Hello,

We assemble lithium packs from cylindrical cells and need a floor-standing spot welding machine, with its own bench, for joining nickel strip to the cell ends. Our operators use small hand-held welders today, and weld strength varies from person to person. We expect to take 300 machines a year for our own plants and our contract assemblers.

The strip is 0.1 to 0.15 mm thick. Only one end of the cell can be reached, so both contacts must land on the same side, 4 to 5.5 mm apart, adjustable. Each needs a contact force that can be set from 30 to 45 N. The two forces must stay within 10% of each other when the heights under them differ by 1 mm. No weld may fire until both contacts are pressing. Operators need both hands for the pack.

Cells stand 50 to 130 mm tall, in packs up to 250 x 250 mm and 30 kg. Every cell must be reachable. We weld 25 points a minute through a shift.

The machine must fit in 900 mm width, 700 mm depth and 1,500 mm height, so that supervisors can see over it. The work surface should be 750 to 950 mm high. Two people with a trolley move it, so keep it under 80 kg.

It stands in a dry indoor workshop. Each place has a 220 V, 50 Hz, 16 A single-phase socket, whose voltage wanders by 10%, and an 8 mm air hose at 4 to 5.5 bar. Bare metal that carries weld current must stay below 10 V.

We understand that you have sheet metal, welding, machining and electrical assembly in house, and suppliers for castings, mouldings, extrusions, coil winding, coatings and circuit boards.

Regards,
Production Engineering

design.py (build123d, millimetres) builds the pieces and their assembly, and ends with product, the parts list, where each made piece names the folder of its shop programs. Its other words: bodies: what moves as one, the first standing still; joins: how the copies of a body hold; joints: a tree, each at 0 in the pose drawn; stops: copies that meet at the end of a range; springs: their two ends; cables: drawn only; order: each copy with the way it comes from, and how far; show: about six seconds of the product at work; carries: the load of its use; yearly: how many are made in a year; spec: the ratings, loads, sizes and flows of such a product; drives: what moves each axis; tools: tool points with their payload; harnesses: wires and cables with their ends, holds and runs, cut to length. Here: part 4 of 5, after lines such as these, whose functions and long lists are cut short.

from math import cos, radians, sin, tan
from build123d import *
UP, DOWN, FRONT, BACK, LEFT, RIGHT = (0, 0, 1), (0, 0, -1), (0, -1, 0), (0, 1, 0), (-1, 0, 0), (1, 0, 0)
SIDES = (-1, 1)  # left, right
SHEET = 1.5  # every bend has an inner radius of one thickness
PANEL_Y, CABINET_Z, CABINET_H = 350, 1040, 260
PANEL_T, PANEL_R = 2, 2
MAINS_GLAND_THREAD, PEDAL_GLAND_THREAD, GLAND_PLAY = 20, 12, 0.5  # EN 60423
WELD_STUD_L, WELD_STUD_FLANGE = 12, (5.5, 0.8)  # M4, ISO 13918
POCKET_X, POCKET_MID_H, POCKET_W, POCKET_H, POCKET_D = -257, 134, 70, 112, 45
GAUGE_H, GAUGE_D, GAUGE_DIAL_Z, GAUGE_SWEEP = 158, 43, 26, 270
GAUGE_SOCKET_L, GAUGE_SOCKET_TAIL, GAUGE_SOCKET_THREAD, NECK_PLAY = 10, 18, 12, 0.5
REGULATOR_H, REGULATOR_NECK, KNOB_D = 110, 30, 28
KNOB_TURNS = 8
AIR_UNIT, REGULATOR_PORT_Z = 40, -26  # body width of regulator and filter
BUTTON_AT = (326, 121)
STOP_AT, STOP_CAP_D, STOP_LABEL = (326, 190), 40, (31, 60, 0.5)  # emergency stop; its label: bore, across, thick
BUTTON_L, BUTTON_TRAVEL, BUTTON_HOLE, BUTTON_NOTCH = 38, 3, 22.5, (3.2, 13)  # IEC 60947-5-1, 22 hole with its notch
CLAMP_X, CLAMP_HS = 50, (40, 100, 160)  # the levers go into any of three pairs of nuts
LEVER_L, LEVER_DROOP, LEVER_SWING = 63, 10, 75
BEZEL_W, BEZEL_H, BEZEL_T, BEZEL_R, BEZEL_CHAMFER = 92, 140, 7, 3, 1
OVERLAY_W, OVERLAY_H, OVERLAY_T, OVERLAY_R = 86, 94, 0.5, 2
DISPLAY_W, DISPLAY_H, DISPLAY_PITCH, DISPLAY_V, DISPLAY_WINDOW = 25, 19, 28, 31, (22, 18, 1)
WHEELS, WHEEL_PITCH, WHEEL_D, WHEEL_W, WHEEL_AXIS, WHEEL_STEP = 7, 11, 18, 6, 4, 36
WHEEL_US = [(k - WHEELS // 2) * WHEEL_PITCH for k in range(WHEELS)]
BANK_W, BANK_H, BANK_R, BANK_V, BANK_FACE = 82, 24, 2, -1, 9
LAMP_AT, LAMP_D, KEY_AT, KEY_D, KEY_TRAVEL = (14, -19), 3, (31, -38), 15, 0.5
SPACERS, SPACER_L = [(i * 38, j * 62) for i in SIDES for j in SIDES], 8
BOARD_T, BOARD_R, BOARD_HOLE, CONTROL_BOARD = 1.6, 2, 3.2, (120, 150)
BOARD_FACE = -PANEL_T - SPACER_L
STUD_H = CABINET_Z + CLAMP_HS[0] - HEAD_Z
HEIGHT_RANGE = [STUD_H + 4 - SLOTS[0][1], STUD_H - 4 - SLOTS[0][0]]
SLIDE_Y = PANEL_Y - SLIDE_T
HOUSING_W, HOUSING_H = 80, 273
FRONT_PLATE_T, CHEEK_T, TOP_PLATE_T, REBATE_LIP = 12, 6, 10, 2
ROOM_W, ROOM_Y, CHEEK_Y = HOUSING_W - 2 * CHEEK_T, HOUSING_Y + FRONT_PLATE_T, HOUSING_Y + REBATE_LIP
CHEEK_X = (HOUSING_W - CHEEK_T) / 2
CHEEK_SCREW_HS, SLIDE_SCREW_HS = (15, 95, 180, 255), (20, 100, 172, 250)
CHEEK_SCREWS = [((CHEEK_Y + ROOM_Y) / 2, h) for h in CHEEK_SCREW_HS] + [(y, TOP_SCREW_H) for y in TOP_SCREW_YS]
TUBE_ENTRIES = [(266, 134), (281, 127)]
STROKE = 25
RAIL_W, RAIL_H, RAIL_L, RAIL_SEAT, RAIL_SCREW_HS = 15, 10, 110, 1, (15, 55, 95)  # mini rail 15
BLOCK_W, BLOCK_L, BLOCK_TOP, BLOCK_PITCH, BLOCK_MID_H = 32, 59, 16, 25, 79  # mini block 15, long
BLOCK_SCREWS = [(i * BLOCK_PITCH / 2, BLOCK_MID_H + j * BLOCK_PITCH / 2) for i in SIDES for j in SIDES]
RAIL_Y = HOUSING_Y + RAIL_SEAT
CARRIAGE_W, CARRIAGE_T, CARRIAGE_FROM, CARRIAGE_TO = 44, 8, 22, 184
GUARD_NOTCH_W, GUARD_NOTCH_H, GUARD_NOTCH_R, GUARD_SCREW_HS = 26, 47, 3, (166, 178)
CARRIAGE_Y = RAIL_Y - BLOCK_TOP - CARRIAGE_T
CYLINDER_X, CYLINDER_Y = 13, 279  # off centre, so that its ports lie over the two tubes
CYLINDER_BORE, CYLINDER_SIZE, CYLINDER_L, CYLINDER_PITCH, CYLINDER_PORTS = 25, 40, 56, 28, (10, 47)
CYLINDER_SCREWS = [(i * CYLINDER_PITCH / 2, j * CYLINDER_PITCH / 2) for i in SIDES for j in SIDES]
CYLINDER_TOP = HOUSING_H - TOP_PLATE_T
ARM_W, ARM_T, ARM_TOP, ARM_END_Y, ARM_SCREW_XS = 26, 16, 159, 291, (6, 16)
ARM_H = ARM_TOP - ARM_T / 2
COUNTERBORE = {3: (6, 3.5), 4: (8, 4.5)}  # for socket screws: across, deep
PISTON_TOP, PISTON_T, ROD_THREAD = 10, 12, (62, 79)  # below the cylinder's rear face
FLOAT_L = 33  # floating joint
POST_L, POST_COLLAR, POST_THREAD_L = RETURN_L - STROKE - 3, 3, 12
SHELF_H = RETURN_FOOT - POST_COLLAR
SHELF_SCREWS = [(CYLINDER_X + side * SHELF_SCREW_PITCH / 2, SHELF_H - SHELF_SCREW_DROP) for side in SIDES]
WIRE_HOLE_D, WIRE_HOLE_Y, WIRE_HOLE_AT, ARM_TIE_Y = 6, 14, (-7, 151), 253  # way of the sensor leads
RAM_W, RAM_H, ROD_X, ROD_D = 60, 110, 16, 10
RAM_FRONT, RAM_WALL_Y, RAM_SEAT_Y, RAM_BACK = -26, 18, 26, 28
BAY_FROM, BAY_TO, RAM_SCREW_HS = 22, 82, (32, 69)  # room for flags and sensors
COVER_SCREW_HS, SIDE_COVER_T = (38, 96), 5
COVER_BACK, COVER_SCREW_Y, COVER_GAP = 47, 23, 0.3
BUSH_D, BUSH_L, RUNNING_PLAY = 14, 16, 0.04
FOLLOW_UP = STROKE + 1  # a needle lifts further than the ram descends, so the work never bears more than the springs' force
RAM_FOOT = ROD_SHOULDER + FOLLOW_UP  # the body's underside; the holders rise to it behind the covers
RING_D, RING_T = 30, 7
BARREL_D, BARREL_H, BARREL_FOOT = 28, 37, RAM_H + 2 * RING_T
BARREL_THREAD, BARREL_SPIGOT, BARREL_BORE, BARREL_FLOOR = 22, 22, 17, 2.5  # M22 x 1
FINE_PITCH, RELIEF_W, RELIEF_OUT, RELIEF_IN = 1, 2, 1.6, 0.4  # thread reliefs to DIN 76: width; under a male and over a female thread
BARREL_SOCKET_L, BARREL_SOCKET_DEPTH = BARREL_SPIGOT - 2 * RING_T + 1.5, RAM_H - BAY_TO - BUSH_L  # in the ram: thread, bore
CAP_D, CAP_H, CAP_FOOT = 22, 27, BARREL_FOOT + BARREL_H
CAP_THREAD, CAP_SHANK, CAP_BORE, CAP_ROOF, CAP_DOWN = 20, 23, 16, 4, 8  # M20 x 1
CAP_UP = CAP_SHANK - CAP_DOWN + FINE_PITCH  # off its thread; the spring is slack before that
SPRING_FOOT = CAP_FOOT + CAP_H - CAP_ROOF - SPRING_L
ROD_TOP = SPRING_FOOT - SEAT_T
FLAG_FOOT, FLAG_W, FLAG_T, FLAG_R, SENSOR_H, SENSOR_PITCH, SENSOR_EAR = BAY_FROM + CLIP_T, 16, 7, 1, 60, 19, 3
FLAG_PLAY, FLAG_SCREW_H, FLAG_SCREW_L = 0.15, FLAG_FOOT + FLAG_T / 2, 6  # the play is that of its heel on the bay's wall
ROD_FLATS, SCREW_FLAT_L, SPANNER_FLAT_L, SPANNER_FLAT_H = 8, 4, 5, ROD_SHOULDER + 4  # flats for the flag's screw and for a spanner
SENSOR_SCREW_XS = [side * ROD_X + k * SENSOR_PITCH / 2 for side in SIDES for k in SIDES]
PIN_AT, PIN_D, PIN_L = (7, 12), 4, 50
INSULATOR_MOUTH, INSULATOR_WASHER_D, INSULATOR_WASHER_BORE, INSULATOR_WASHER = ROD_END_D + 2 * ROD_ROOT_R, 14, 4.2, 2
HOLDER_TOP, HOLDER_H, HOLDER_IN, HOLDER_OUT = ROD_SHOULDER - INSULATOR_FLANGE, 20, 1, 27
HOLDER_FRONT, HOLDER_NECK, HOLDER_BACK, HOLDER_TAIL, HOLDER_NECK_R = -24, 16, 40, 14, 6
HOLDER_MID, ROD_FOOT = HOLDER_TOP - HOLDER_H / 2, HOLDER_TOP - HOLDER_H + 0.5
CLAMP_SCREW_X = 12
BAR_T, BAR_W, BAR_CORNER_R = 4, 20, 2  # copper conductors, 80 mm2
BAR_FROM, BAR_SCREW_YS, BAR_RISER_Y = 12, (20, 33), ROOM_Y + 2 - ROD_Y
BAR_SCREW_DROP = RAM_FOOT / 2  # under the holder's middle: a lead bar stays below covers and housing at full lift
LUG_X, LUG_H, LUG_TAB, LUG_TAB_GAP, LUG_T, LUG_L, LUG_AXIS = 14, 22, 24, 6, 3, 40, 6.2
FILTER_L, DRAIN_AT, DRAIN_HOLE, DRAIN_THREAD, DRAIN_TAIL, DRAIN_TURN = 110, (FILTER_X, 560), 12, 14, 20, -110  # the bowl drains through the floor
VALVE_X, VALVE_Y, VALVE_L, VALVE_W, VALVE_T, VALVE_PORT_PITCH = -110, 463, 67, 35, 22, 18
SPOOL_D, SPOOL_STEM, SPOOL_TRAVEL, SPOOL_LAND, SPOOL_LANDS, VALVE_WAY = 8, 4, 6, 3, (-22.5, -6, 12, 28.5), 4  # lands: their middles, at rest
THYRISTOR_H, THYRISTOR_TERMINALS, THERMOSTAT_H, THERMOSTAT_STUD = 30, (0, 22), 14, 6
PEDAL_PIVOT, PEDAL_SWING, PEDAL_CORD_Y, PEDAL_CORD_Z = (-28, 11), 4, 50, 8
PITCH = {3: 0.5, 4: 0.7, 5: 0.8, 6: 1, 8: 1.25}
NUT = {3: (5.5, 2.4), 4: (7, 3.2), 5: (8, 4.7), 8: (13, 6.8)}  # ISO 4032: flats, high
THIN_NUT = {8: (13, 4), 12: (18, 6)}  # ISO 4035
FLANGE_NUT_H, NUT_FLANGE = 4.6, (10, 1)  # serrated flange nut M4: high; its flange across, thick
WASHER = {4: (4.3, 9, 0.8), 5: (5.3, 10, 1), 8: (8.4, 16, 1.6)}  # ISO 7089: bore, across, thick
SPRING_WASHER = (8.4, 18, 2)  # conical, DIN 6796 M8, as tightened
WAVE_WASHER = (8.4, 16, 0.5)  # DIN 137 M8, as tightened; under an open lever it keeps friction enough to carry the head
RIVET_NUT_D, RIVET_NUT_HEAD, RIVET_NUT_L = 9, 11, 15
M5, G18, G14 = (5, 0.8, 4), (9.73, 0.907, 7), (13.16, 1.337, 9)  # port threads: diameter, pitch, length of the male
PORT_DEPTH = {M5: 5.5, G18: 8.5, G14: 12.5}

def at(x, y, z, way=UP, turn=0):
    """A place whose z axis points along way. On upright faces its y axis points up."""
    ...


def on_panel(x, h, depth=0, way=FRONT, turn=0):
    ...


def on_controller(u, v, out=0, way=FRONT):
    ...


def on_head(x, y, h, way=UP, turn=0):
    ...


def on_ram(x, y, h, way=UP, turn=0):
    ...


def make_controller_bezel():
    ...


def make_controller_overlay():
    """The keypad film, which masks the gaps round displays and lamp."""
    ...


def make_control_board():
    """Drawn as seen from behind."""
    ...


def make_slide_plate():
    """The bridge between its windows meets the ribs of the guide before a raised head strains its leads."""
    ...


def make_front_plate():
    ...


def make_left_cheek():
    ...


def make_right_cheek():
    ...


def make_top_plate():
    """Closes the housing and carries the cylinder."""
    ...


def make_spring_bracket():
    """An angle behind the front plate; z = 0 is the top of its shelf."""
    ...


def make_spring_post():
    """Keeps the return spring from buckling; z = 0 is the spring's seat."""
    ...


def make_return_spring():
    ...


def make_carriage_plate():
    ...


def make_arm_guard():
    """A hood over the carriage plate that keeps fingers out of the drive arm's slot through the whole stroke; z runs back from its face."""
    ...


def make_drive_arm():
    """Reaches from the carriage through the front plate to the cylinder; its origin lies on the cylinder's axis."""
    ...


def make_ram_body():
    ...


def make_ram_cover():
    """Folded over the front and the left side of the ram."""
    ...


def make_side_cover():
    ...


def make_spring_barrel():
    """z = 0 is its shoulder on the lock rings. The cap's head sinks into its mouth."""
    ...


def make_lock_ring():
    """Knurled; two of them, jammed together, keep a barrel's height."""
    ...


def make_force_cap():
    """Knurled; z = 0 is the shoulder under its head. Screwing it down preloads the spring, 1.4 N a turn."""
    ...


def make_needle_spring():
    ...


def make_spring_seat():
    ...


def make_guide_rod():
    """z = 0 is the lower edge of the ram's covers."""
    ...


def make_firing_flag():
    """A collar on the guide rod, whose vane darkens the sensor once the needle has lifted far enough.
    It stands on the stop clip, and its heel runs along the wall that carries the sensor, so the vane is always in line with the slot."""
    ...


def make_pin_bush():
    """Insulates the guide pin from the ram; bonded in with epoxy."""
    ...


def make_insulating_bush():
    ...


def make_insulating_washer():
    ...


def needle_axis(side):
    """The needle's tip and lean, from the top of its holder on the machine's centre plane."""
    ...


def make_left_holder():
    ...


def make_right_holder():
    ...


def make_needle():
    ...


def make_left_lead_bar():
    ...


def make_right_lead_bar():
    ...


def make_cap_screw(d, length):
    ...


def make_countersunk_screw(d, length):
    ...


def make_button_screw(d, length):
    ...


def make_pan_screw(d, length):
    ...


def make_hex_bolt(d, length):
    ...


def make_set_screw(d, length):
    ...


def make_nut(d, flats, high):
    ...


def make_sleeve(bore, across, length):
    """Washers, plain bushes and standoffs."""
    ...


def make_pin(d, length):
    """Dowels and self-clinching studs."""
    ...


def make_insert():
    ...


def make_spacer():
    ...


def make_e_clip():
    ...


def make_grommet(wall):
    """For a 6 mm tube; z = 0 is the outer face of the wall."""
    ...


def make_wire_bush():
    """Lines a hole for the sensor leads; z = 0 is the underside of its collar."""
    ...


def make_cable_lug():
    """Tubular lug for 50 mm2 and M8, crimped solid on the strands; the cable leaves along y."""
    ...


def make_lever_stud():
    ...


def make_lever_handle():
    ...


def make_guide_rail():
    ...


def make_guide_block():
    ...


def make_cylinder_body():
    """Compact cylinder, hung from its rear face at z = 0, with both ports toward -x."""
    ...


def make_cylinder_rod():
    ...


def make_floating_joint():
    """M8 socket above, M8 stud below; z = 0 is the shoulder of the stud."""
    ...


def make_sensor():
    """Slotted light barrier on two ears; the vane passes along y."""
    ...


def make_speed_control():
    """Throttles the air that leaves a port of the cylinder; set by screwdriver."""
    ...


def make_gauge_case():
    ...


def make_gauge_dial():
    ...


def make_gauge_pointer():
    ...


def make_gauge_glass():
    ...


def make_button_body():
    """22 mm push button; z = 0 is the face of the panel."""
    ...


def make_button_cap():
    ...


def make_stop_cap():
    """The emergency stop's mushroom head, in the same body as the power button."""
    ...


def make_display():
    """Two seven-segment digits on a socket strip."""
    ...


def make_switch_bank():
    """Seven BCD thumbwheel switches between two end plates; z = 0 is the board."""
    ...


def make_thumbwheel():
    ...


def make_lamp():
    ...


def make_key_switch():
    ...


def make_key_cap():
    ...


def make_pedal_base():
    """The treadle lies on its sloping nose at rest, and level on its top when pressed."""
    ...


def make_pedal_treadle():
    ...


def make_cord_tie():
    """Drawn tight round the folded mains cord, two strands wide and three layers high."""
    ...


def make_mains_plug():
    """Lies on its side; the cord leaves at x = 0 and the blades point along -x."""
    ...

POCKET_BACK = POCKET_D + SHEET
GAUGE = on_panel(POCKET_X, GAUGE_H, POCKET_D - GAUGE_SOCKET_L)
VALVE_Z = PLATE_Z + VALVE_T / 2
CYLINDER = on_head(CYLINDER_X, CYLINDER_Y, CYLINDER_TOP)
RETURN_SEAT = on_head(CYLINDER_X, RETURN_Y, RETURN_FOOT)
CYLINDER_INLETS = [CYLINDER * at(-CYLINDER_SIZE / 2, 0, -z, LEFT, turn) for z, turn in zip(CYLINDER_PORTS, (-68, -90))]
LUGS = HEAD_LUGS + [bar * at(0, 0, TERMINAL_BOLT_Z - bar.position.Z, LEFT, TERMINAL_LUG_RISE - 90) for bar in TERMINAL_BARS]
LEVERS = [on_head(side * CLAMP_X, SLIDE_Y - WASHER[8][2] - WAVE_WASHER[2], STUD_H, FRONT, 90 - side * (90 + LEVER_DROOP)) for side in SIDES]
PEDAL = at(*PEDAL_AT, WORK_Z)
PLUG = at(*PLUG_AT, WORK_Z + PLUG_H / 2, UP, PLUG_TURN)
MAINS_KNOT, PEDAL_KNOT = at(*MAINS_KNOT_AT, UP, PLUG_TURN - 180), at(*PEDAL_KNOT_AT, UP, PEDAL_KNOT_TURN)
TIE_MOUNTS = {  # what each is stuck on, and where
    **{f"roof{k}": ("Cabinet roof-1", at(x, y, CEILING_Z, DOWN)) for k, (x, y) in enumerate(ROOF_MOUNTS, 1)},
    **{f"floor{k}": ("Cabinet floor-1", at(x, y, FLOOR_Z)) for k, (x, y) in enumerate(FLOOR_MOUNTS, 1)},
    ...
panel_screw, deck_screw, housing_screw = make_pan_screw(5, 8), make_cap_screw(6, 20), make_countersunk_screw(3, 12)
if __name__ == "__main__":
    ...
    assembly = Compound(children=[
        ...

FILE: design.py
        on_panel(POCKET_X, GAUGE_H, POCKET_BACK, BACK) * make_nut(GAUGE_SOCKET_THREAD, *THIN_NUT[GAUGE_SOCKET_THREAD]),  # Gauge connector nut-1
        GAUGE * make_gauge_case(),  # Gauge case-1
        GAUGE * at(0, 0, GAUGE_DIAL_Z) * make_gauge_dial(),  # Gauge dial-1
        GAUGE * at(0, 0, GAUGE_DIAL_Z + 1.1, UP, 90 + GAUGE_SWEEP / 2) * make_gauge_pointer(),  # Gauge pointer-1
        GAUGE * at(0, 0, GAUGE_DIAL_Z + 4) * make_gauge_glass(),  # Gauge glass-1
        on_panel(*BUTTON_AT) * make_button_body(),  # Power switch-1
        on_panel(*BUTTON_AT) * make_button_cap(),  # Power button-1
        on_panel(*BUTTON_AT, PANEL_T, BACK) * make_nut(22, 27, 4),  # Power switch nut-1
        on_panel(*STOP_AT) * make_sleeve(*STOP_LABEL),  # Stop label-1
        on_panel(*STOP_AT) * make_button_body(),  # Stop switch-1
        on_panel(*STOP_AT) * make_stop_cap(),  # Stop button-1
        on_panel(*STOP_AT, PANEL_T, BACK) * make_nut(22, 27, 4),  # Stop switch nut-1

        on_controller(0, 0) * make_controller_bezel(),  # Controller bezel-1
        *[on_controller(u, v, 0, BACK) * make_insert() for u, v in SPACERS],  # Bezel insert
        on_controller(0, 0, BEZEL_T - OVERLAY_T) * make_controller_overlay(),  # Controller overlay-1
        on_controller(0, BANK_V, BOARD_FACE) * make_switch_bank(),  # Thumbwheel switch-1
        *[on_controller(u, BANK_V, WHEEL_AXIS, RIGHT) * make_thumbwheel() for u in WHEEL_US],  # Thumbwheel
        *[on_controller(u, v, -PANEL_T, BACK) * make_spacer() for u, v in SPACERS],  # Board spacer
        on_controller(0, 0, BOARD_FACE, BACK) * make_control_board(),  # Control board-1
        *[on_controller(u, v, BOARD_FACE - BOARD_T, BACK) * make_pan_screw(3, 6) for u, v in SPACERS],  # Control board screw
        *[on_controller(side * DISPLAY_PITCH / 2, DISPLAY_V, BOARD_FACE) * make_display() for side in SIDES],  # Display
        on_controller(*LAMP_AT, BOARD_FACE) * make_lamp(),  # Weld lamp-1
        on_controller(*KEY_AT, BOARD_FACE) * make_key_switch(),  # Test switch-1
        on_controller(*KEY_AT, BOARD_FACE) * make_key_cap(),  # Test button-1

        *[on_head(side * CLAMP_X, SLIDE_Y, STUD_H, FRONT) * make_sleeve(*WASHER[8]) for side in SIDES],  # Lever washer
        *[place * at(0, 0, -WAVE_WASHER[2]) * make_sleeve(*WAVE_WASHER) for place in LEVERS],  # Lever spring washer
        *[place * make_lever_stud() for place in LEVERS],  # Lever stud
        *[place * make_lever_handle() for place in LEVERS],  # Lever handle
        on_head(0, PANEL_Y, 0, FRONT) * make_slide_plate(),  # Slide plate-1
        on_head(0, ROOM_Y, 0, FRONT) * make_front_plate(),  # Front plate-1
        on_head(-ROOM_W / 2, CHEEK_Y, 0, LEFT) * make_left_cheek(),  # Left cheek-1
        on_head(ROOM_W / 2, CHEEK_Y, 0, RIGHT) * make_right_cheek(),  # Right cheek-1
        on_head(0, ROOM_Y, CYLINDER_TOP) * make_top_plate(),  # Top plate-1
        *[on_head(side * HOUSING_W / 2, y, h, (side, 0, 0)) * housing_screw for side in SIDES for y, h in CHEEK_SCREWS],  # Cheek screw
        *[on_head(side * CHEEK_X, PANEL_Y, h, BACK) * housing_screw for side in SIDES for h in SLIDE_SCREW_HS],  # Slide screw
        *[on_head(-HOUSING_W / 2, y, h, LEFT) * make_grommet(CHEEK_T) for y, h in TUBE_ENTRIES],  # Cheek grommet
        on_head(0, RAIL_Y, 0, FRONT) * make_guide_rail(),  # Guide rail-1
        *[on_head(0, RAIL_Y - RAIL_H + 4.5, h, FRONT) * make_cap_screw(3, 12) for h in RAIL_SCREW_HS],  # Rail screw
        CYLINDER * make_cylinder_body(),  # Cylinder body-1
        *[CYLINDER * at(x, y, TOP_PLATE_T) * make_countersunk_screw(5, 20) for x, y in CYLINDER_SCREWS],  # Cylinder screw
        *[place * make_speed_control() for place in CYLINDER_INLETS],  # Speed control
        on_head(CYLINDER_X, ROOM_Y, SHELF_H) * make_spring_bracket(),  # Spring bracket-1
        *[on_head(x, ROOM_Y + SHEET, h, BACK) * make_cap_screw(3, 8) for x, h in SHELF_SCREWS],  # Spring bracket screw
        RETURN_SEAT * make_spring_post(),  # Spring post-1
        RETURN_SEAT * at(0, 0, -POST_COLLAR - SHEET, DOWN) * make_cap_screw(4, 12),  # Spring post screw-1
        RETURN_SEAT * make_return_spring(),  # Return spring-1

        CYLINDER * make_cylinder_rod(),  # Cylinder rod-1
        on_head(CYLINDER_X, CYLINDER_Y, ARM_TOP + THIN_NUT[8][1]) * make_floating_joint(),  # Floating joint-1
        *[on_head(CYLINDER_X, CYLINDER_Y, ARM_TOP + h) * make_nut(8, *THIN_NUT[8]) for h in (0, THIN_NUT[8][1] + FLOAT_L)],  # Rod nut
        on_head(CYLINDER_X, CYLINDER_Y, ARM_H) * make_drive_arm(),  # Drive arm-1
        on_head(0, RAIL_Y, BLOCK_MID_H, FRONT) * make_guide_block(),  # Guide block-1
        on_head(0, CARRIAGE_Y + CARRIAGE_T, 0, FRONT) * make_carriage_plate(),  # Carriage plate-1
        *[on_head(x, CARRIAGE_Y + COUNTERBORE[3][1], h, FRONT) * make_cap_screw(3, 8) for x, h in BLOCK_SCREWS],  # Block screw
        *[on_head(x, CARRIAGE_Y + COUNTERBORE[4][1], ARM_H, FRONT) * make_cap_screw(4, 12) for x in ARM_SCREW_XS],  # Arm screw
        on_head(0, CARRIAGE_Y - SHEET, 0, BACK) * make_arm_guard(),  # Arm guard-1
        *[on_head(0, CARRIAGE_Y - SHEET, h, FRONT) * make_button_screw(3, 8) for h in GUARD_SCREW_HS],  # Guard screw
        on_ram(0, 0, 0) * make_ram_body(),  # Ram body-1

        *[on_ram(0, RAM_WALL_Y, h, FRONT) * make_sleeve(*WASHER[5]) for h in RAM_SCREW_HS],  # Ram washer
        *[on_ram(0, RAM_WALL_Y - WASHER[5][2], h, FRONT) * make_cap_screw(5, 16) for h in RAM_SCREW_HS],  # Ram screw
        *[on_ram(side * ROD_X, 0, h) * make_sleeve(ROD_D, BUSH_D, BUSH_L) for h in (BAY_FROM - BUSH_L, BAY_TO) for side in SIDES],  # Rod bush
        *[on_ram(side * ROD_X + PIN_AT[0], PIN_AT[1], RAM_FOOT) * make_pin_bush() for side in SIDES],  # Pin bush
        *[place * make_wire_bush() for place in (on_ram(0, WIRE_HOLE_Y, RAM_H), on_head(WIRE_HOLE_AT[0], CARRIAGE_Y, WIRE_HOLE_AT[1], FRONT))],  # Wire bush
        *[on_ram(side * ROD_X, RAM_WALL_Y, SENSOR_H, FRONT) * make_sensor() for side in SIDES],  # Firing sensor
        *[on_ram(x, RAM_WALL_Y - SENSOR_EAR, SENSOR_H, FRONT) * make_cap_screw(3, 10) for x in SENSOR_SCREW_XS],  # Sensor screw
        on_ram(0, 0, 0) * make_ram_cover(),  # Ram cover-1
        on_ram(RAM_W / 2, 0, 0, RIGHT) * make_side_cover(),  # Side cover-1
        *[on_ram(-RAM_W / 2 - SHEET, COVER_SCREW_Y, h, LEFT) * make_button_screw(3, 6) for h in COVER_SCREW_HS],  # Ram cover screw
        *[on_ram(RAM_W / 2 + SIDE_COVER_T, COVER_SCREW_Y, h, RIGHT) * make_button_screw(3, 10) for h in COVER_SCREW_HS],  # Side cover screw
        *[on_ram(side * ROD_X, 0, h) * make_lock_ring() for h in (RAM_H, RAM_H + RING_T) for side in SIDES],  # Lock ring
        *[on_ram(side * ROD_X, 0, BARREL_FOOT) * make_spring_barrel() for side in SIDES],  # Spring barrel
        *[on_ram(side * ROD_X, 0, CAP_FOOT) * make_force_cap() for side in SIDES],  # Force cap
        *[on_ram(side * ROD_X, 0, SPRING_FOOT) * make_needle_spring() for side in SIDES],  # Needle spring

        *[on_ram(side * ROD_X, 0, ROD_TOP) * make_spring_seat() for side in SIDES],  # Spring seat
        *[on_ram(side * ROD_X, 0, 0) * make_guide_rod() for side in SIDES],  # Guide rod
        *[on_ram(side * ROD_X, 0, BAY_FROM, UP, 90) * make_e_clip() for side in SIDES],  # Stop clip
        *[on_ram(side * ROD_X, 0, FLAG_FOOT) * make_firing_flag() for side in SIDES],  # Firing flag
        *[on_ram(side * ROD_X, -ROD_FLATS / 2 - FLAG_SCREW_L, FLAG_SCREW_H, FRONT) * make_set_screw(3, FLAG_SCREW_L) for side in SIDES],  # Flag screw
        *[on_ram(side * ROD_X, 0, HOLDER_TOP) * make_insulating_bush() for side in SIDES],  # Insulating bush
        on_ram(0, 0, HOLDER_TOP) * make_left_holder(),  # Left holder-1
        on_ram(0, 0, HOLDER_TOP) * make_right_holder(),  # Right holder-1
        *[on_ram(side * ROD_X + PIN_AT[0], PIN_AT[1], HOLDER_MID) * make_pin(PIN_D, PIN_L) for side in SIDES],  # Guide pin
        *[on_ram(side * ROD_X, 0, HOLDER_TOP - HOLDER_H, DOWN) * make_insulating_washer() for side in SIDES],  # Insulating washer
        *[on_ram(side * ROD_X, 0, HOLDER_TOP - HOLDER_H - INSULATOR_WASHER, DOWN) * make_sleeve(*WASHER[4]) for side in SIDES],  # Holder washer
        *[on_ram(side * ROD_X, 0, HOLDER_TOP - HOLDER_H - INSULATOR_WASHER - WASHER[4][2], DOWN) * make_button_screw(4, 12) for side in SIDES],  # Holder screw
        *[on_ram(0, 0, HOLDER_TOP) * needle_axis(side) * make_needle() for side in SIDES],  # Needle
        *[on_ram(side * CLAMP_SCREW_X, HOLDER_FRONT, HOLDER_MID, FRONT) * make_cap_screw(4, 12) for side in SIDES],  # Needle screw
        on_ram(0, 0, HOLDER_MID) * make_left_lead_bar(),  # Left lead bar-1
        on_ram(0, 0, HOLDER_MID) * make_right_lead_bar(),  # Right lead bar-1
        *[on_ram(side * (HOLDER_OUT + BAR_T), y, HOLDER_MID - BAR_SCREW_DROP, (side, 0, 0)) * make_countersunk_screw(4, 12) for y in BAR_SCREW_YS for side in SIDES],  # Bar screw
        *[place * make_cable_lug() for place in LUGS],  # Cable lug
        *[place * at(0, 0, z) * make_sleeve(*SPRING_WASHER) for z in (LUG_T, -BAR_T - SPRING_WASHER[2]) for place in LUGS],  # Lug washer
        *[place * at(0, 0, LUG_T + SPRING_WASHER[2]) * make_hex_bolt(8, 20) for place in LUGS],  # Lug bolt
        *[place * at(0, 0, -BAR_T - SPRING_WASHER[2], DOWN) * make_nut(8, *NUT[8]) for place in LUGS],  # Lug nut

        PEDAL * make_pedal_base(),  # Foot switch-1
        PEDAL * make_pedal_treadle(),  # Treadle-1
        PLUG * make_mains_plug(),  # Mains plug-1
        MAINS_KNOT * make_cord_tie(),  # Cord tie-1
    ])


# ================================================================ the product
def copies(name, count):
    return [f"{name}-{k + 1}" for k in range(count)]


def some(name, *numbers):
    return [f"{name}-{k}" for k in numbers]


def point(place, x=0, y=0, z=0):
    return [round(v, 2) for v in (place * Pos(x, y, z)).position]


def heading(place, way):
    return [round(v, 4) for v in (place * Pos(*way)).position - place.position]


def made(material, finish, *names, **more):
    return {name: {"folder": name.lower().replace(" ", "_"), "material": material, "finish": finish, **more} for name in names}


def standard(size, *names, finish="zinc steel"):
    return {name: {"bought": size, "finish": finish} for name in names}


def unit(title, material, finish, grams, *threads):
    return {"bought": title, "material": material, "finish": finish, "grams": grams, **({"threads": list(threads)} if threads else {})}


def thread(male, d, pitch, length, place=Location()):
    """A thread that runs from that place along its -z."""
    return {"male": male, "d": d, "pitch": pitch, "from": point(place), "to": point(place, z=-length)}


def male(d, pitch, length, place=Location()):
    return thread(True, d, pitch, length, place)


def female(d, pitch, length, place=Location()):
    return thread(False, d, pitch, length, place)


def port_thread(size, place):
    return female(size[0], size[1], PORT_DEPTH[size], place)


PAINT, BLACK, DARK_STEEL = "#c2d0d7 paint", "#1d2125 anodised aluminium", "blackened steel"
ALUMINIUM, STEEL, SHEET_STEEL, BRASS, COPPER = "aluminium 6061-T6", "mild steel S235", "steel DC01", "brass C360", "copper ETP"
CORE_STEEL, COIL_WIRE, COIL_WRAP = "electrical steel M400-50A", "copper winding", "insulation winding"
ACETAL, LAMINATE, FILM, PROFILE_ALLOY, SHEET_ALLOY, SPRING_STEEL = "acetal (POM)", "phenolic laminate", "PET", "aluminium 6063-T6", "aluminium 5052-H32", "spring steel"
ABS, GLASS_EPOXY, GLASS_BOARD, ELECTRODE_COPPER = "ABS", "G10 laminate", "FR4", "copper CuCr1Zr"
STAINLESS, FREE_STEEL, ROD_STEEL = "stainless steel 303", "free-cutting steel 11SMnPb30", "steel C45"
CLAMP_LEVER = "adjustable clamping lever 63 mm, M8x20"
BALL_RAIL = "miniature ball rail guide 15 x 110 with long block"
AIR_CYLINDER = "compact air cylinder 25 x 25, double acting, 10 bar"
AIR_VALVE = "5/2 solenoid valve G1/8, spring return, 24 V 3 W, plug with lead"
REGULATOR = "air pressure regulator G1/4, 0.5 to 8.5 bar, panel mount, locking knob"
PRESSURE_GAUGE = "pressure gauge 40 mm, 0 to 10 bar, G1/8 rear"
PUSH_BUTTON = "latching push button switch 22 mm, green, 250 V 5 A"
STOP_BUTTON = "emergency stop button 22 mm, red mushroom head 40 mm, turn to release, one break contact, 250 V 5 A"
TEST_KEY = "tactile switch 12 x 12 with red cap, 12 V 50 mA"
THUMBWHEELS = "thumbwheel switch, 7 sections BCD with end plates, solder pins, 50 V 0.1 A"
FOOT_SWITCH = "foot switch 250 V 10 A, spring return"

PIECES = {
    **made(STEEL, PAINT, "Leg", "End plate", "Side rail", "Top side rail", "Cross rail", "Upright foot", "Floor bearer"),
    **made(SHEET_STEEL, PAINT, "Apron", "Apron end", "Upright", "Cabinet floor", "Cabinet roof", "Rear cover", "Front panel", "Gauge pocket", "Panel stiffener"),
    **made(SHEET_STEEL, "zinc steel", "Mains plate", "Rail bracket", "Power plate", "Filter bracket", "Spring bracket"),
    **made(LAMINATE, "#63352a plastic", "Worktop", "Apron strip", "Bar cleat", "Pin bush"),
    **made(ACETAL, "black plastic", "Slide guide", "Spring post"),
    **made(PROFILE_ALLOY, "aluminium", "Heat sink"),
    **made(ABS, "#4a5d78 plastic", "Controller bezel"),
    **made(FILM, "#3577bd plastic", "Controller overlay"),
    **made(GLASS_BOARD, "green plastic", "Control board", "Trigger board"),
    **made(CORE_STEEL, "dark grey paint", "Core E", "Core I"),
    **made(COIL_WRAP, "#d8c98a plastic", "Coil former", "Coil barrier"),
    **made(COIL_WIRE, "copper", "Primary winding", "Secondary winding"),
    **made(COPPER, "copper", "Left terminal bar", "Right terminal bar"),
    **made(COPPER, "tin", "Left lead bar", "Right lead bar"),
    **made(STEEL, "zinc steel", "Core foot", "Core strap"),
    **made(ALUMINIUM, BLACK, "Slide plate", "Front plate", "Left cheek", "Right cheek", "Top plate", "Carriage plate", "Side cover", "Firing flag"),
    **made(ALUMINIUM, "aluminium", "Drive arm", threads=[female(8, PITCH[8], ARM_T, at(0, 0, ARM_T / 2))]),
    **made(SHEET_ALLOY, BLACK, "Ram cover", "Arm guard"),
    **made(ALUMINIUM, BLACK, "Ram body", threads=[female(BARREL_THREAD, FINE_PITCH, BARREL_SOCKET_L, at(side * ROD_X, 0, RAM_H)) for side in SIDES]),
    **made(ALUMINIUM, BLACK, "Lock ring", threads=[female(BARREL_THREAD, FINE_PITCH, RING_T, at(0, 0, RING_T))]),
    **made(STAINLESS, "stainless steel", "Spring barrel",
           threads=[male(BARREL_THREAD, FINE_PITCH, BARREL_SPIGOT), female(CAP_THREAD, FINE_PITCH, CAP_SHANK + 1, at(0, 0, BARREL_H - CAP_DOWN))]),
    **made(FREE_STEEL, "nickel", "Force cap", threads=[male(CAP_THREAD, FINE_PITCH, CAP_SHANK)]),
    **made(SPRING_STEEL, "steel", "Needle spring", "Return spring"),
    **made(ROD_STEEL, "steel", "Guide rod"),
    **made(GLASS_EPOXY, "#8f9a5b plastic", "Insulating bush", "Insulating washer", "Coil packing"),
    **made(BRASS, "brass", "Spring seat", "Left holder", "Right holder"),
    **made(ELECTRODE_COPPER, "copper", "Needle"),

    **standard("ISO10642 M3x12", "Cheek screw", "Slide screw", finish=DARK_STEEL),
    **standard("ISO10642 M4x12", "Bar screw"),
    **standard("ISO10642 M5x20", "Cylinder screw", finish=DARK_STEEL),
    **standard("ISO10642 M6x25", "Worktop screw", finish=DARK_STEEL),
    **standard("ISO4762 M3x8", "Block screw", "Spring bracket screw", finish=DARK_STEEL),
    **standard("ISO4762 M3x10", "Sensor screw", finish=DARK_STEEL),
    **standard("ISO4762 M3x12", "Rail screw", finish=DARK_STEEL),
    **standard("ISO4762 M4x10", "Heat sink screw"),
    **standard("ISO4762 M4x12", "Arm screw", "Needle screw", "Spring post screw"),
    **standard("ISO4762 M4x30", "Valve screw"),
    **standard("ISO4762 M4x45", "Filter screw"),
    **standard("ISO4762 M5x16", "Ram screw", "Thyristor screw"),
    **standard("ISO4762 M5x20", "Cleat screw"),
    **standard("ISO4762 M6x20", "Deck screw"),
    **standard("ISO4762 M6x30", "Upright screw", finish=DARK_STEEL),
    **standard("ISO4762 M6x110", "Core screw"),
    **standard("ISO7380 M3x6", "Ram cover screw", finish=DARK_STEEL),
    **standard("ISO7380 M3x8", "Guard screw", finish=DARK_STEEL),
    **standard("ISO7380 M3x10", "Side cover screw"),
    **standard("ISO7380 M4x12", "Holder screw", finish=DARK_STEEL),
    **standard("ISO7045 M3x6", "Trigger board screw", "Control board screw"),
    **standard("ISO7045 M4x8", "Control transformer screw", "DIN rail screw"),
    **standard("ISO7045 M4x12", "Primary terminal screw"),
    **standard("ISO7045 M4x30", "Fan screw"),
    **standard("ISO7045 M5x8", "Panel screw", "Rear cover screw", "Terminal screw", finish="steel"),
    **standard("ISO4017 M8x20", "Lug bolt"),
    **standard("ISO4026 M3x6", "Flag screw", finish=DARK_STEEL),
    **standard("ISO4032 M3", "Guide nut"),
    **standard("ISO4032 M4", "Fan nut", "Bonding nut"),
    **standard("ISO4032 M5", "Earth nut", "Weld earth nut", "Cleat nut"),
    **standard("ISO4032 M8", "Lug nut"),
    **standard("ISO4035 M8", "Rod nut"),
    **standard("ISO4035 M12x1", "Gauge connector nut"),
    **standard("ISO7089 M4", "Holder washer"),
    **standard("ISO7089 M5", "Ram washer", "Cleat washer"),
    **standard("ISO7089 M8", "Lever washer"),
    **standard("DIN137 M8", "Lever spring washer"),
    **standard("DIN6799 8", "Stop clip", finish=DARK_STEEL),
    **standard("INSERT M3x4", "Bezel insert", finish="brass"),
    **standard("CLINCH M4", "Power plate nut", "Mains plate nut", "Rail bracket nut", "Filter bracket nut"),
    **standard("CLINCH M5", "Front clinch nut", "Rear clinch nut"),
    **standard("STANDOFF M3x10", "Board standoff"),
    **standard("STUD M3x10", "Guide stud"),
    **standard("STUD M5x16", "Earth stud", "Weld earth stud"),
    **standard("GLAND M12", "Pedal gland", finish="black plastic"),

    **dict.fromkeys(("Bench rivet nut", "Bearer rivet nut"), unit("blind rivet nut M6, countersunk", STEEL, "zinc steel", 4, female(6, 1, RIVET_NUT_L))),
    "Bonding washer": unit("serrated lock washer DIN 6798 A 4.3", SPRING_STEEL, "zinc steel", 0.15),
    **dict.fromkeys(("Earth washer", "Weld earth washer", "Terminal washer"), unit("serrated lock washer DIN 6798 A 5.3", SPRING_STEEL, "zinc steel", 0.3)),
    "Upright washer": unit("serrated lock washer DIN 6798 A 6.4", SPRING_STEEL, "zinc steel", 0.4),  # bites through the powder, and so earths the bench
    "Core washer": unit("serrated lock washer DIN 6798 A 6.4", SPRING_STEEL, "zinc steel", 0.4),
    "Lug washer": unit("conical spring washer DIN 6796 8", SPRING_STEEL, "zinc steel", 3),  # keeps the copper pressed as it warms and cools
    "Tie mount": unit("self-adhesive cable tie mount 19 x 19", "PA6", "white plastic", 1),
    **dict.fromkeys(("Bonding stud", "Roof stud"),
                    unit("weld stud ISO 13918 PT M4x12", STEEL, "copper", 1, male(4, PITCH[4], WELD_STUD_L - WELD_STUD_FLANGE[1], at(0, 0, WELD_STUD_L)))),
    "Roof nut": unit("serrated flange nut M4", STEEL, "zinc steel", 1.2, female(4, PITCH[4], FLANGE_NUT_H, at(0, 0, FLANGE_NUT_H))),
    "Weld nut": unit("hexagon weld nut DIN 929 M8", STEEL, "steel", 6, female(8, 1.25, 6.5, at(0, 0, 6.5))),
    "Mains gland": unit("cable gland M20x1.5, grips 6 to 12", "PA6", "black plastic", 10, male(MAINS_GLAND_THREAD, 1.5, 8)),
    "Mains gland nut": unit("gland lock nut M20x1.5", "PA6", "black plastic", 2, female(MAINS_GLAND_THREAD, 1.5, 5, at(0, 0, 5))),
    "Pedal gland nut": unit("gland lock nut M12x1.5", "PA6", "black plastic", 1, female(PEDAL_GLAND_THREAD, 1.5, 5, at(0, 0, 5))),
    "Board spacer": unit("hexagon spacer M3 x 8, male-female", BRASS, "brass", 2, male(3, 0.5, 6), female(3, 0.5, 6, at(0, 0, SPACER_L))),
    "Panel grommet": unit("rubber grommet 6 x 9, wall 2", "rubber", "#3c4446 rubber", 1),
    "Cheek grommet": unit("rubber grommet 6 x 9, wall 6", "rubber", "black rubber", 1),
    "Wire bush": unit("push-in insulating bush for a 6 hole, bore 4.8, 8 long", "PA6", "black plastic", 0.2),
    "Cable lug": unit("tubular cable lug 50 mm2, M8", "copper", "tin", 22),
    **dict.fromkeys(("Earth terminal", "Weld earth terminal", "Thyristor terminal"), unit("ring terminal DIN 46234 5-2.5", "copper", "tin", 0.9)),
    "Bonding terminal": unit("ring terminal DIN 46234 4-2.5", "copper", "tin", 0.7),
    "Guide pin": unit("hardened dowel pin ISO 8734 4m6 x 50", "bearing steel 100Cr6", "steel", 5),
    "Rod bush": unit("sintered bronze bush ISO 2795 10x14x16", "sintered bronze", "bronze", 8),
    "Lever stud": unit(CLAMP_LEVER, "steel C45", "zinc steel", 25, male(8, 1.25, 20)),
    "Lever handle": unit(CLAMP_LEVER, "zinc", "black paint", 60),
    "Guide rail": unit(BALL_RAIL, "bearing steel 100Cr6", "steel", 117),
    "Guide block": unit(BALL_RAIL, "bearing steel 100Cr6", "steel", 92, *[female(3, 0.5, 4.5, at(x, h - BLOCK_MID_H, BLOCK_TOP)) for x, h in BLOCK_SCREWS]),
    "Cylinder body": unit(AIR_CYLINDER, ALUMINIUM, "aluminium", 170, *[female(5, 0.8, 12, at(x, y, 0)) for x, y in CYLINDER_SCREWS],
                          *[port_thread(M5, at(-CYLINDER_SIZE / 2, 0, -z, LEFT)) for z in CYLINDER_PORTS]),
    "Cylinder rod": unit(AIR_CYLINDER, "steel C45", "chrome", 50, male(8, 1.25, ROD_THREAD[1] - ROD_THREAD[0], at(0, 0, -ROD_THREAD[0]))),
    "Floating joint": unit("floating joint M8 for a piston rod", "steel C45", "zinc steel", 70, male(8, 1.25, 18), female(8, 1.25, 14, at(0, 0, FLOAT_L))),
    "Firing sensor": unit("slotted optical sensor 5 V, gap 3.1, with leads", "PC", "black plastic", 2),
    "Air fitting": unit("push-in fitting G1/4, tube 8", BRASS, "nickel", 18, male(*G14)),
    "Valve elbow": unit("push-in elbow fitting G1/8, tube 8", "PBT-GF30", "black plastic", 14, male(*G18)),
    "Gauge elbow": unit("push-in elbow fitting G1/8, tube 4", "PBT-GF30", "black plastic", 9, male(*G18)),
    "Outlet elbow": unit("push-in elbow fitting G1/8, tube 6", "PBT-GF30", "black plastic", 11, male(*G18)),
    "Speed control": unit("one-way throttle fitting M5, tube 6, meter-out, slotted screw", BRASS, "nickel", 10, male(*M5)),
    "Silencer": unit("sintered silencer G1/8", "sintered bronze", "bronze", 9, male(*G18)),
    "Solenoid valve": unit(AIR_VALVE, ALUMINIUM, "aluminium", 215,
                           *[port_thread(G18, at(side * VALVE_PORT_PITCH / 2, -VALVE_W / 2, VALVE_T / 2, FRONT)) for side in SIDES],
                           *[port_thread(G18, at(k * VALVE_PORT_PITCH, VALVE_W / 2, VALVE_T / 2, BACK)) for k in (-1, 0, 1)]),
    "Valve spool": unit(AIR_VALVE, ALUMINIUM, "aluminium", 4),
    "Air filter": unit("air filter and water separator G1/4, 40 um, 10 bar, semi-automatic drain", ALUMINIUM, "grey paint", 180,
                       *[port_thread(G14, at(0, side * AIR_UNIT / 2, 0, (0, side, 0))) for side in SIDES]),
    "Drain union": unit("bulkhead push-in elbow union, tube 6, M14x1", BRASS, "nickel", 24, male(DRAIN_THREAD, 1, DRAIN_TAIL)),
    "Drain union nut": unit("panel nut M14x1", BRASS, "nickel", 4, female(DRAIN_THREAD, 1, 4, at(0, 0, 4))),
    "Regulator body": unit(REGULATOR, ALUMINIUM, "dark grey paint", 170, male(REGULATOR_NECK, 1.5, 9, at(0, 0, 9)),
                           *[port_thread(G14, at(side * AIR_UNIT / 2, 0, REGULATOR_PORT_Z, (side, 0, 0))) for side in SIDES],
                           port_thread(G18, at(0, -AIR_UNIT / 2, REGULATOR_PORT_Z, FRONT))),
    "Regulator knob": unit(REGULATOR, ACETAL, "black plastic", 15),
    "Regulator nut": unit("panel nut M30x1.5", ACETAL, "black plastic", 4, female(REGULATOR_NECK, 1.5, 6, at(0, 0, 6))),
    "Gauge connector": unit("bulkhead push-in fitting, G1/8 female, tube 4", BRASS, "nickel", 24, male(GAUGE_SOCKET_THREAD, 1, GAUGE_SOCKET_TAIL), port_thread(G18, at(0, 0, GAUGE_SOCKET_L))),
    "Gauge case": unit(PRESSURE_GAUGE, SHEET_STEEL, "black paint", 50, male(*G18)),
    "Gauge dial": unit(PRESSURE_GAUGE, ALUMINIUM, "white paint", 2),
    "Gauge pointer": unit(PRESSURE_GAUGE, ALUMINIUM, "black paint", 0.1),
    "Gauge glass": unit(PRESSURE_GAUGE, "PC", "clear", 1.3),
    "Power switch": unit(PUSH_BUTTON, "zinc", "chrome", 40, male(22, 1, 16)),
    "Power button": unit(PUSH_BUTTON, "PC", "#58c9a0 plastic", 4),
    **dict.fromkeys(("Power switch nut", "Stop switch nut"), unit("panel nut M22x1", BRASS, "nickel", 7, female(22, 1, 4, at(0, 0, 4)))),
    "Stop switch": unit(STOP_BUTTON, "zinc", "chrome", 40, male(22, 1, 16)),
    "Stop button": unit(STOP_BUTTON, "PC", "#cf2a2a plastic", 12),
    "Stop label": unit("yellow emergency stop label 60 mm, self-adhesive", FILM, "#f2c81e plastic", 1.5),
    "Thumbwheel switch": unit(THUMBWHEELS, "ABS", "#2b3340 plastic", 35),
    "Thumbwheel": unit(THUMBWHEELS, ACETAL, "#a9b4c0 plastic", 1.5),
    "Display": unit("seven-segment LED display, 2 digits, 0.56 inch, on a socket", "PC", "#8fa3c0 plastic", 6),
    "Weld lamp": unit("red LED 3 mm on a spacer, 2 V 10 mA", "PC", "#b0586e plastic", 0.4),
    "Test switch": unit(TEST_KEY, "PA6", "black plastic", 1),
    "Test button": unit(TEST_KEY, "ABS", "#d4708c plastic", 1.5),
    "DIN rail": unit("top-hat rail EN 60715 35 x 7.5, 144 long", "galvanised steel DX51D", "zinc steel", 50),
    "Circuit breaker": unit("circuit breaker 2-pole D16, 400 V, DIN rail clip", "PA6 V0", "white plastic", 210),
    "Contactor": unit("modular contactor 2-pole 40 A, coil 230 V, DIN rail clip", "PA6 V0", "light grey plastic", 230),
    "Fuse holder": unit("fuse holder with slow fuse 10 x 38, 0.5 A 500 V, DIN rail clip", "PA6 V0", "white plastic", 60),
    "Terminal block": unit("four-wire terminal block 6 mm2, 41 A, DIN rail clip", "PA6 V0", "grey plastic", 26),
    "Earth block": unit("earth terminal block 6 mm2, 41 A, green-yellow, DIN rail clip that earths the rail", "PA6 V0", "#8fb62e plastic", 22),
    "End clamp": unit("end clamp, DIN rail clip", "PA6 V0", "grey plastic", 8),
    "Thyristor module": unit("thyristor module, antiparallel pair, 55 A 1200 V, insulated base", "PBT-GF30 V0", "black plastic", 130,
                             *[female(5, 0.8, 11, at(0, y, THYRISTOR_H)) for y in THYRISTOR_TERMINALS]),
    "Control transformer": unit("control transformer 220 V to 18 V, 15 VA, with thermal fuse and leads", CORE_STEEL, "zinc steel", 480),
    "Primary terminal": unit("porcelain terminal block, 2-pole, 6 mm2, 30 A 450 V", "porcelain", "white plastic", 22),
    "Thermostat": unit("thermostat 85 C, normally closed, M4 stud", BRASS, "brass", 8, male(4, PITCH[4], THERMOSTAT_STUD)),
    "Fan": unit("fan 80 x 25, 24 V 2 W", "PBT-GF30 V0", "black plastic", 80),
    "Foot switch": unit(FOOT_SWITCH, "ABS", "black plastic", 90),
    "Treadle": unit(FOOT_SWITCH, SHEET_STEEL, "black paint", 60),
    "Cord tie": unit("hook-and-loop cable tie 10 x 150", "PA6", "black plastic", 1),
    "Mains plug": unit("mains plug, three flat pins, 250 V 16 A", "PVC", "black plastic", 55),
}


def follower(k, hand):
    """All that rises with one needle."""
    alike = ("Spring seat", "Guide rod", "Stop clip", "Firing flag", "Flag screw", "Insulating bush", "Guide pin", "Insulating washer",
             "Holder washer", "Holder screw", "Needle", "Needle screw", "Cable lug", "Lug bolt", "Lug nut")
    return [*(f"{name}-{k}" for name in alike), f"{hand} holder-1", f"{hand} lead bar-1", *some("Bar screw", k, k + 2), *some("Lug washer", k, k + 4)]


HANDS = ((1, "Left", -1), (2, "Right", 1))  # copy number, name, side
BODIES = {
    "frame": [],
    "head": ["Slide plate-1", "Front plate-1", "Left cheek-1", "Right cheek-1", "Top plate-1", *copies("Cheek screw", 12), *copies("Slide screw", 8),
             *copies("Cheek grommet", 2), "Guide rail-1", *copies("Rail screw", 3), "Cylinder body-1", *copies("Cylinder screw", 4), *copies("Speed control", 2),
             "Spring bracket-1", *copies("Spring bracket screw", 2), "Spring post-1", "Spring post screw-1", "Return spring-1"],
    "ram": ["Cylinder rod-1", "Floating joint-1", *copies("Rod nut", 2), "Drive arm-1", "Guide block-1", "Carriage plate-1", *copies("Block screw", 4),
            *copies("Arm screw", 2), "Ram body-1", *copies("Ram washer", 2), *copies("Ram screw", 2), *copies("Rod bush", 4), *copies("Pin bush", 2),
            *copies("Wire bush", 2), *copies("Firing sensor", 2), *copies("Sensor screw", 4), "Ram cover-1", "Side cover-1", *copies("Ram cover screw", 2),
            *copies("Side cover screw", 2), "Arm guard-1", *copies("Guard screw", 2), *copies("Lock ring", 4), *copies("Spring barrel", 2), *copies("Needle spring", 2)],
    **{f"{hand.lower()} needle": follower(k, hand) for k, hand, side in HANDS},
    **{f"{hand.lower()} cap": [f"Force cap-{k}"] for k, hand, side in HANDS},
    **{f"{hand.lower()} lever": [f"Lever stud-{k}", f"Lever handle-{k}"] for k, hand, side in HANDS},
    "spool": ["Valve spool-1"],
    "knob": ["Regulator knob-1"],
    "pointer": ["Gauge pointer-1"],
    "power button": ["Power button-1"],
    "stop button": ["Stop button-1"],
    "test button": ["Test button-1"],
    **{f"wheel {k}": [wheel] for k, wheel in enumerate(copies("Thumbwheel", WHEELS), 1)},
    "treadle": ["Treadle-1"],
}


def joined(how, host, guests):
    return [[guest, host, how] for guest in guests]


MOUNT_COPIES = dict(zip(TIE_MOUNTS, copies("Tie mount", len(TIE_MOUNTS))))
JOINS = [
    *[join for k, hand, side in HANDS for join in (
        *joined("weld", f"Leg-{k}", [*some("Side rail", k, k + 2), f"Top side rail-{k}", f"End plate-{k}"]),
        *joined("weld", f"Leg-{k + 2}", [*some("Side rail", k, k + 2), f"Top side rail-{k}", f"End plate-{k + 2}", "Cross rail-2"]),
        *joined("weld", f"Side rail-{k}", ["Cross rail-1"]),
        *joined("weld", f"Top side rail-{k}", [*some("Cross rail", 3, 4, 5), f"End plate-{k + 4}", f"Apron end-{k}"]),
        *joined("weld", "Apron-1", [f"Apron end-{k}"]),
        *joined("crimp", f"Top side rail-{k}", some("Bench rivet nut", *range(3 * k - 2, 3 * k + 1))),
        *joined("weld", f"Upright-{k}", [f"Upright foot-{k}", "Cabinet floor-1", "Cabinet roof-1", *copies("Floor bearer", 2)]),
        *joined("weld", "Cabinet floor-1", [f"Floor bearer-{k}"]),
        *joined("crimp", f"Floor bearer-{k}", some("Bearer rivet nut", *range(7 * k - 6, 7 * k + 1))),
        *joined("press", f"Upright-{k}", some("Front clinch nut", 2 * k - 1, 2 * k) + some("Rear clinch nut", 2 * k - 1, 2 * k)),
        *joined("weld", f"Panel stiffener-{k}", ["Front panel-1", *some("Weld nut", *range(3 * k - 2, 3 * k + 1))]),  # spot and projection welds
        [f"Guide pin-{k}", f"{hand} holder-1", "press"],
        [f"Needle-{k}", f"{hand} holder-1", "clamp"],
        [f"{hand} terminal bar-1", "Secondary winding-1", "solder"],  # silver brazed by torch
    )],
    ["Apron-1", "Cross rail-3", "weld"],  # from below; frame and cabinet seams are MIG, stitched on sheet
    ["Gauge pocket-1", "Front panel-1", "weld"],  # TIG
    *joined("weld", "Front panel-1", ["Bonding stud-1", *copies("Roof stud", 2)]), ["Bonding stud-2", "Rear cover-1", "weld"],  # by stud gun, before coating
    ["Rail bracket-1", "Mains plate-1", "weld"],  # spot welds
    *joined("press", "Cabinet floor-1", [*some("Front clinch nut", 5, 6), *some("Rear clinch nut", 5, 6), *copies("Earth stud", 2), "Weld earth stud-2"]),
    ["Weld earth stud-1", "Left terminal bar-1", "press"],
    *joined("press", "Cabinet roof-1", some("Rear clinch nut", 7, 8)),
    *joined("press", "Front panel-1", copies("Guide stud", 4)),
    *joined("press", "Power plate-1", copies("Power plate nut", 6) + copies("Board standoff", 4)),
    *joined("press", "Mains plate-1", copies("Mains plate nut", 2)),
    *joined("press", "Rail bracket-1", copies("Rail bracket nut", 2)),
    *joined("press", "Filter bracket-1", copies("Filter bracket nut", 2)),
    *joined("press", "Ram body-1", copies("Rod bush", 4) + ["Wire bush-1"]),
    *joined("glue", "Ram body-1", copies("Pin bush", 2)),  # epoxy
    ["Wire bush-2", "Carriage plate-1", "press"],
    *joined("press", "Controller bezel-1", copies("Bezel insert", 4)),  # knurled, and melted in
    *joined("clamp", "DIN rail-1", ["Circuit breaker-1", "Contactor-1", "Fuse holder-1", *copies("Terminal block", 2), "Earth block-1", *copies("End clamp", 2)]),
    *joined("solder", "Control board-1", [*copies("Display", 2), "Thumbwheel switch-1", "Weld lamp-1", "Test switch-1"]),
    *[[MOUNT_COPIES[name], host, "glue"] for name, (host, place) in TIE_MOUNTS.items()],
    ["Controller overlay-1", "Controller bezel-1", "glue"],
    ["Stop label-1", "Front panel-1", "glue"],
    ["Apron strip-1", "Apron-1", "glue"],
    *joined("glue", "Coil former-1", ["Core E-1", "Primary winding-1"]),  # bonded by varnish
    *joined("glue", "Coil barrier-1", ["Primary winding-1", "Coil packing-1", "Secondary winding-1"]),  # bonded by varnish
    *joined("rests", "Worktop-1", ["Foot switch-1", "Mains plug-1", "Cord tie-1"]),
]


def joint(name, kind, on, moves, place, axis, span, **more):
    return {"name": name, "type": kind, "on": on, "moves": moves, "at": point(place), "axis": list(axis), **({"range": span} if span else {}), **more}


SETTINGS = {"squeeze time": 3, "first heat tens": 2, "first heat units": 5, "pause time": 1, "second heat tens": 4, "second heat units": 5, "hold time": 2}  # for 0.15 nickel strip
UNCLAMPED = {"left clamp": LEVER_SWING, "right clamp": LEVER_SWING}
JOINTS = [
    # with the levers in the lowest nuts; the middle pair lets the head rise 60 more, the top pair 68, when the slide meets its guide
    joint("head height", "slide", "frame", "head", on_head(0, PANEL_Y, STUD_H), UP, HEIGHT_RANGE, after=UNCLAMPED, holds_by=["Lever washer-1", "Slide plate-1"]),
    joint("weld stroke", "slide", "head", "ram", on_head(0, RAIL_Y - RAIL_H, BLOCK_MID_H), DOWN, [0, STROKE]),
    *[entry for k, hand, side in HANDS for name in [hand.lower()] for entry in (
        joint(f"{name} follow-up", "slide", "ram", f"{name} needle", on_ram(side * ROD_X, 0, RAM_H / 2), UP, [0, FOLLOW_UP]),
        joint(f"{name} force", "screw", "ram", f"{name} cap", on_ram(side * ROD_X, 0, CAP_FOOT), UP, [-360 * CAP_DOWN, 360 * CAP_UP], pitch=FINE_PITCH, comes_out=True),
        # one swing of the handle; lifted off its teeth and set back, it screws the stud right out
        joint(f"{name} clamp", "screw", "frame", f"{name} lever", LEVERS[k - 1], FRONT, [0, LEVER_SWING], pitch=PITCH[8]),
    )],
    joint("valve", "slide", "frame", "spool", at(VALVE_X, VALVE_Y, VALVE_Z), LEFT, [0, SPOOL_TRAVEL]),
    # the knob is pulled out to turn and pushed in to lock
    joint("air pressure", "hinge", "frame", "knob", on_panel(POCKET_X, REGULATOR_H, POCKET_BACK - 20), BACK, [0, 360 * KNOB_TURNS], holds_by=["Regulator knob-1", "Regulator body-1"]),
    joint("gauge hand", "hinge", "frame", "pointer", GAUGE * Pos(0, 0, GAUGE_DIAL_Z + 1.5), BACK, [0, GAUGE_SWEEP], holds_by="load"),
    joint("power", "slide", "frame", "power button", on_panel(*BUTTON_AT), BACK, [0, BUTTON_TRAVEL]),  # one push latches it, the next frees it
    joint("emergency stop", "slide", "frame", "stop button", on_panel(*STOP_AT), BACK, [0, BUTTON_TRAVEL]),  # a push latches it, a turn frees it
    joint("test", "slide", "frame", "test button", on_controller(*KEY_AT, BOARD_FACE + 5), BACK, [0, KEY_TRAVEL]),
    *[joint(name, "hinge", "frame", f"wheel {k}", on_controller(u, BANK_V, WHEEL_AXIS), RIGHT, None, holds_by=[f"Thumbwheel-{k}", "Thumbwheel switch-1"])
      for k, (name, u) in enumerate(zip(SETTINGS, WHEEL_US), 1)],
    # keeps no setting: the switch's own spring holds the treadle up
    joint("pedal", "hinge", "frame", "treadle", PEDAL * Pos(0, *PEDAL_PIVOT), LEFT, [0, PEDAL_SWING], holds_by=["Treadle-1", "Foot switch-1"]),
]

STOPS = [
    *[{"joint": "head height", "at": end, "between": ["Slide plate-1", "Lever stud-1"]} for end in HEIGHT_RANGE],
    *[{"joint": "weld stroke", "at": end, "between": ["Cylinder rod-1", "Cylinder body-1"]} for end in (0, STROKE)],
    *[stop for k, hand, side in HANDS for name in [hand.lower()] for stop in (
        {"joint": f"{name} follow-up", "at": 0, "between": [f"Stop clip-{k}", f"Rod bush-{k}"]},
        {"joint": f"{name} follow-up", "at": FOLLOW_UP, "between": [f"Insulating bush-{k}", "Ram body-1"]},
        {"joint": f"{name} force", "at": -360 * CAP_DOWN, "between": [f"Force cap-{k}", f"Spring barrel-{k}"]},
    )],
    *[{"joint": "valve", "at": end, "between": ["Valve spool-1", "Solenoid valve-1"]} for end in (0, SPOOL_TRAVEL)],
    *[{"joint": "power", "at": end, "between": ["Power button-1", "Power switch-1"]} for end in (0, BUTTON_TRAVEL)],
    *[{"joint": "emergency stop", "at": end, "between": ["Stop button-1", "Stop switch-1"]} for end in (0, BUTTON_TRAVEL)],
    *[{"joint": "test", "at": end, "between": ["Test button-1", "Test switch-1"]} for end in (0, KEY_TRAVEL)],
    *[{"joint": "pedal", "at": end, "between": ["Treadle-1", "Foot switch-1"]} for end in (0, PEDAL_SWING)],
]


def put(names, way=None, travel=40, **more):
    names = [names] if isinstance(names, str) else names
    return {"put": names, **({"from": list(way), "travel": travel} if way else {}), **more}


def group(name, *steps):
    return {"group": name, "steps": list(steps)}


def mounts_on(*hosts):
    return [MOUNT_COPIES[name] for name, (host, place) in TIE_MOUNTS.items() if host in hosts]


def lug_steps(k, way, *before):
    """A lug comes onto its bar from that way with washer and bolt; washer and nut come from the other. before: the moves that bring them there."""
    return [put(name, path=[[travel * v for v in way], *before]) for name, travel in (
        (f"Cable lug-{k}", 6), (f"Lug washer-{k}", 6), (f"Lug bolt-{k}", 21), (f"Lug washer-{k + 4}", -11.5), (f"Lug nut-{k}", -10))]


def weld_earth_steps(k):
    return [put(f"Weld earth {name}-{k}", UP) for name in ("terminal", "washer", "nut")]
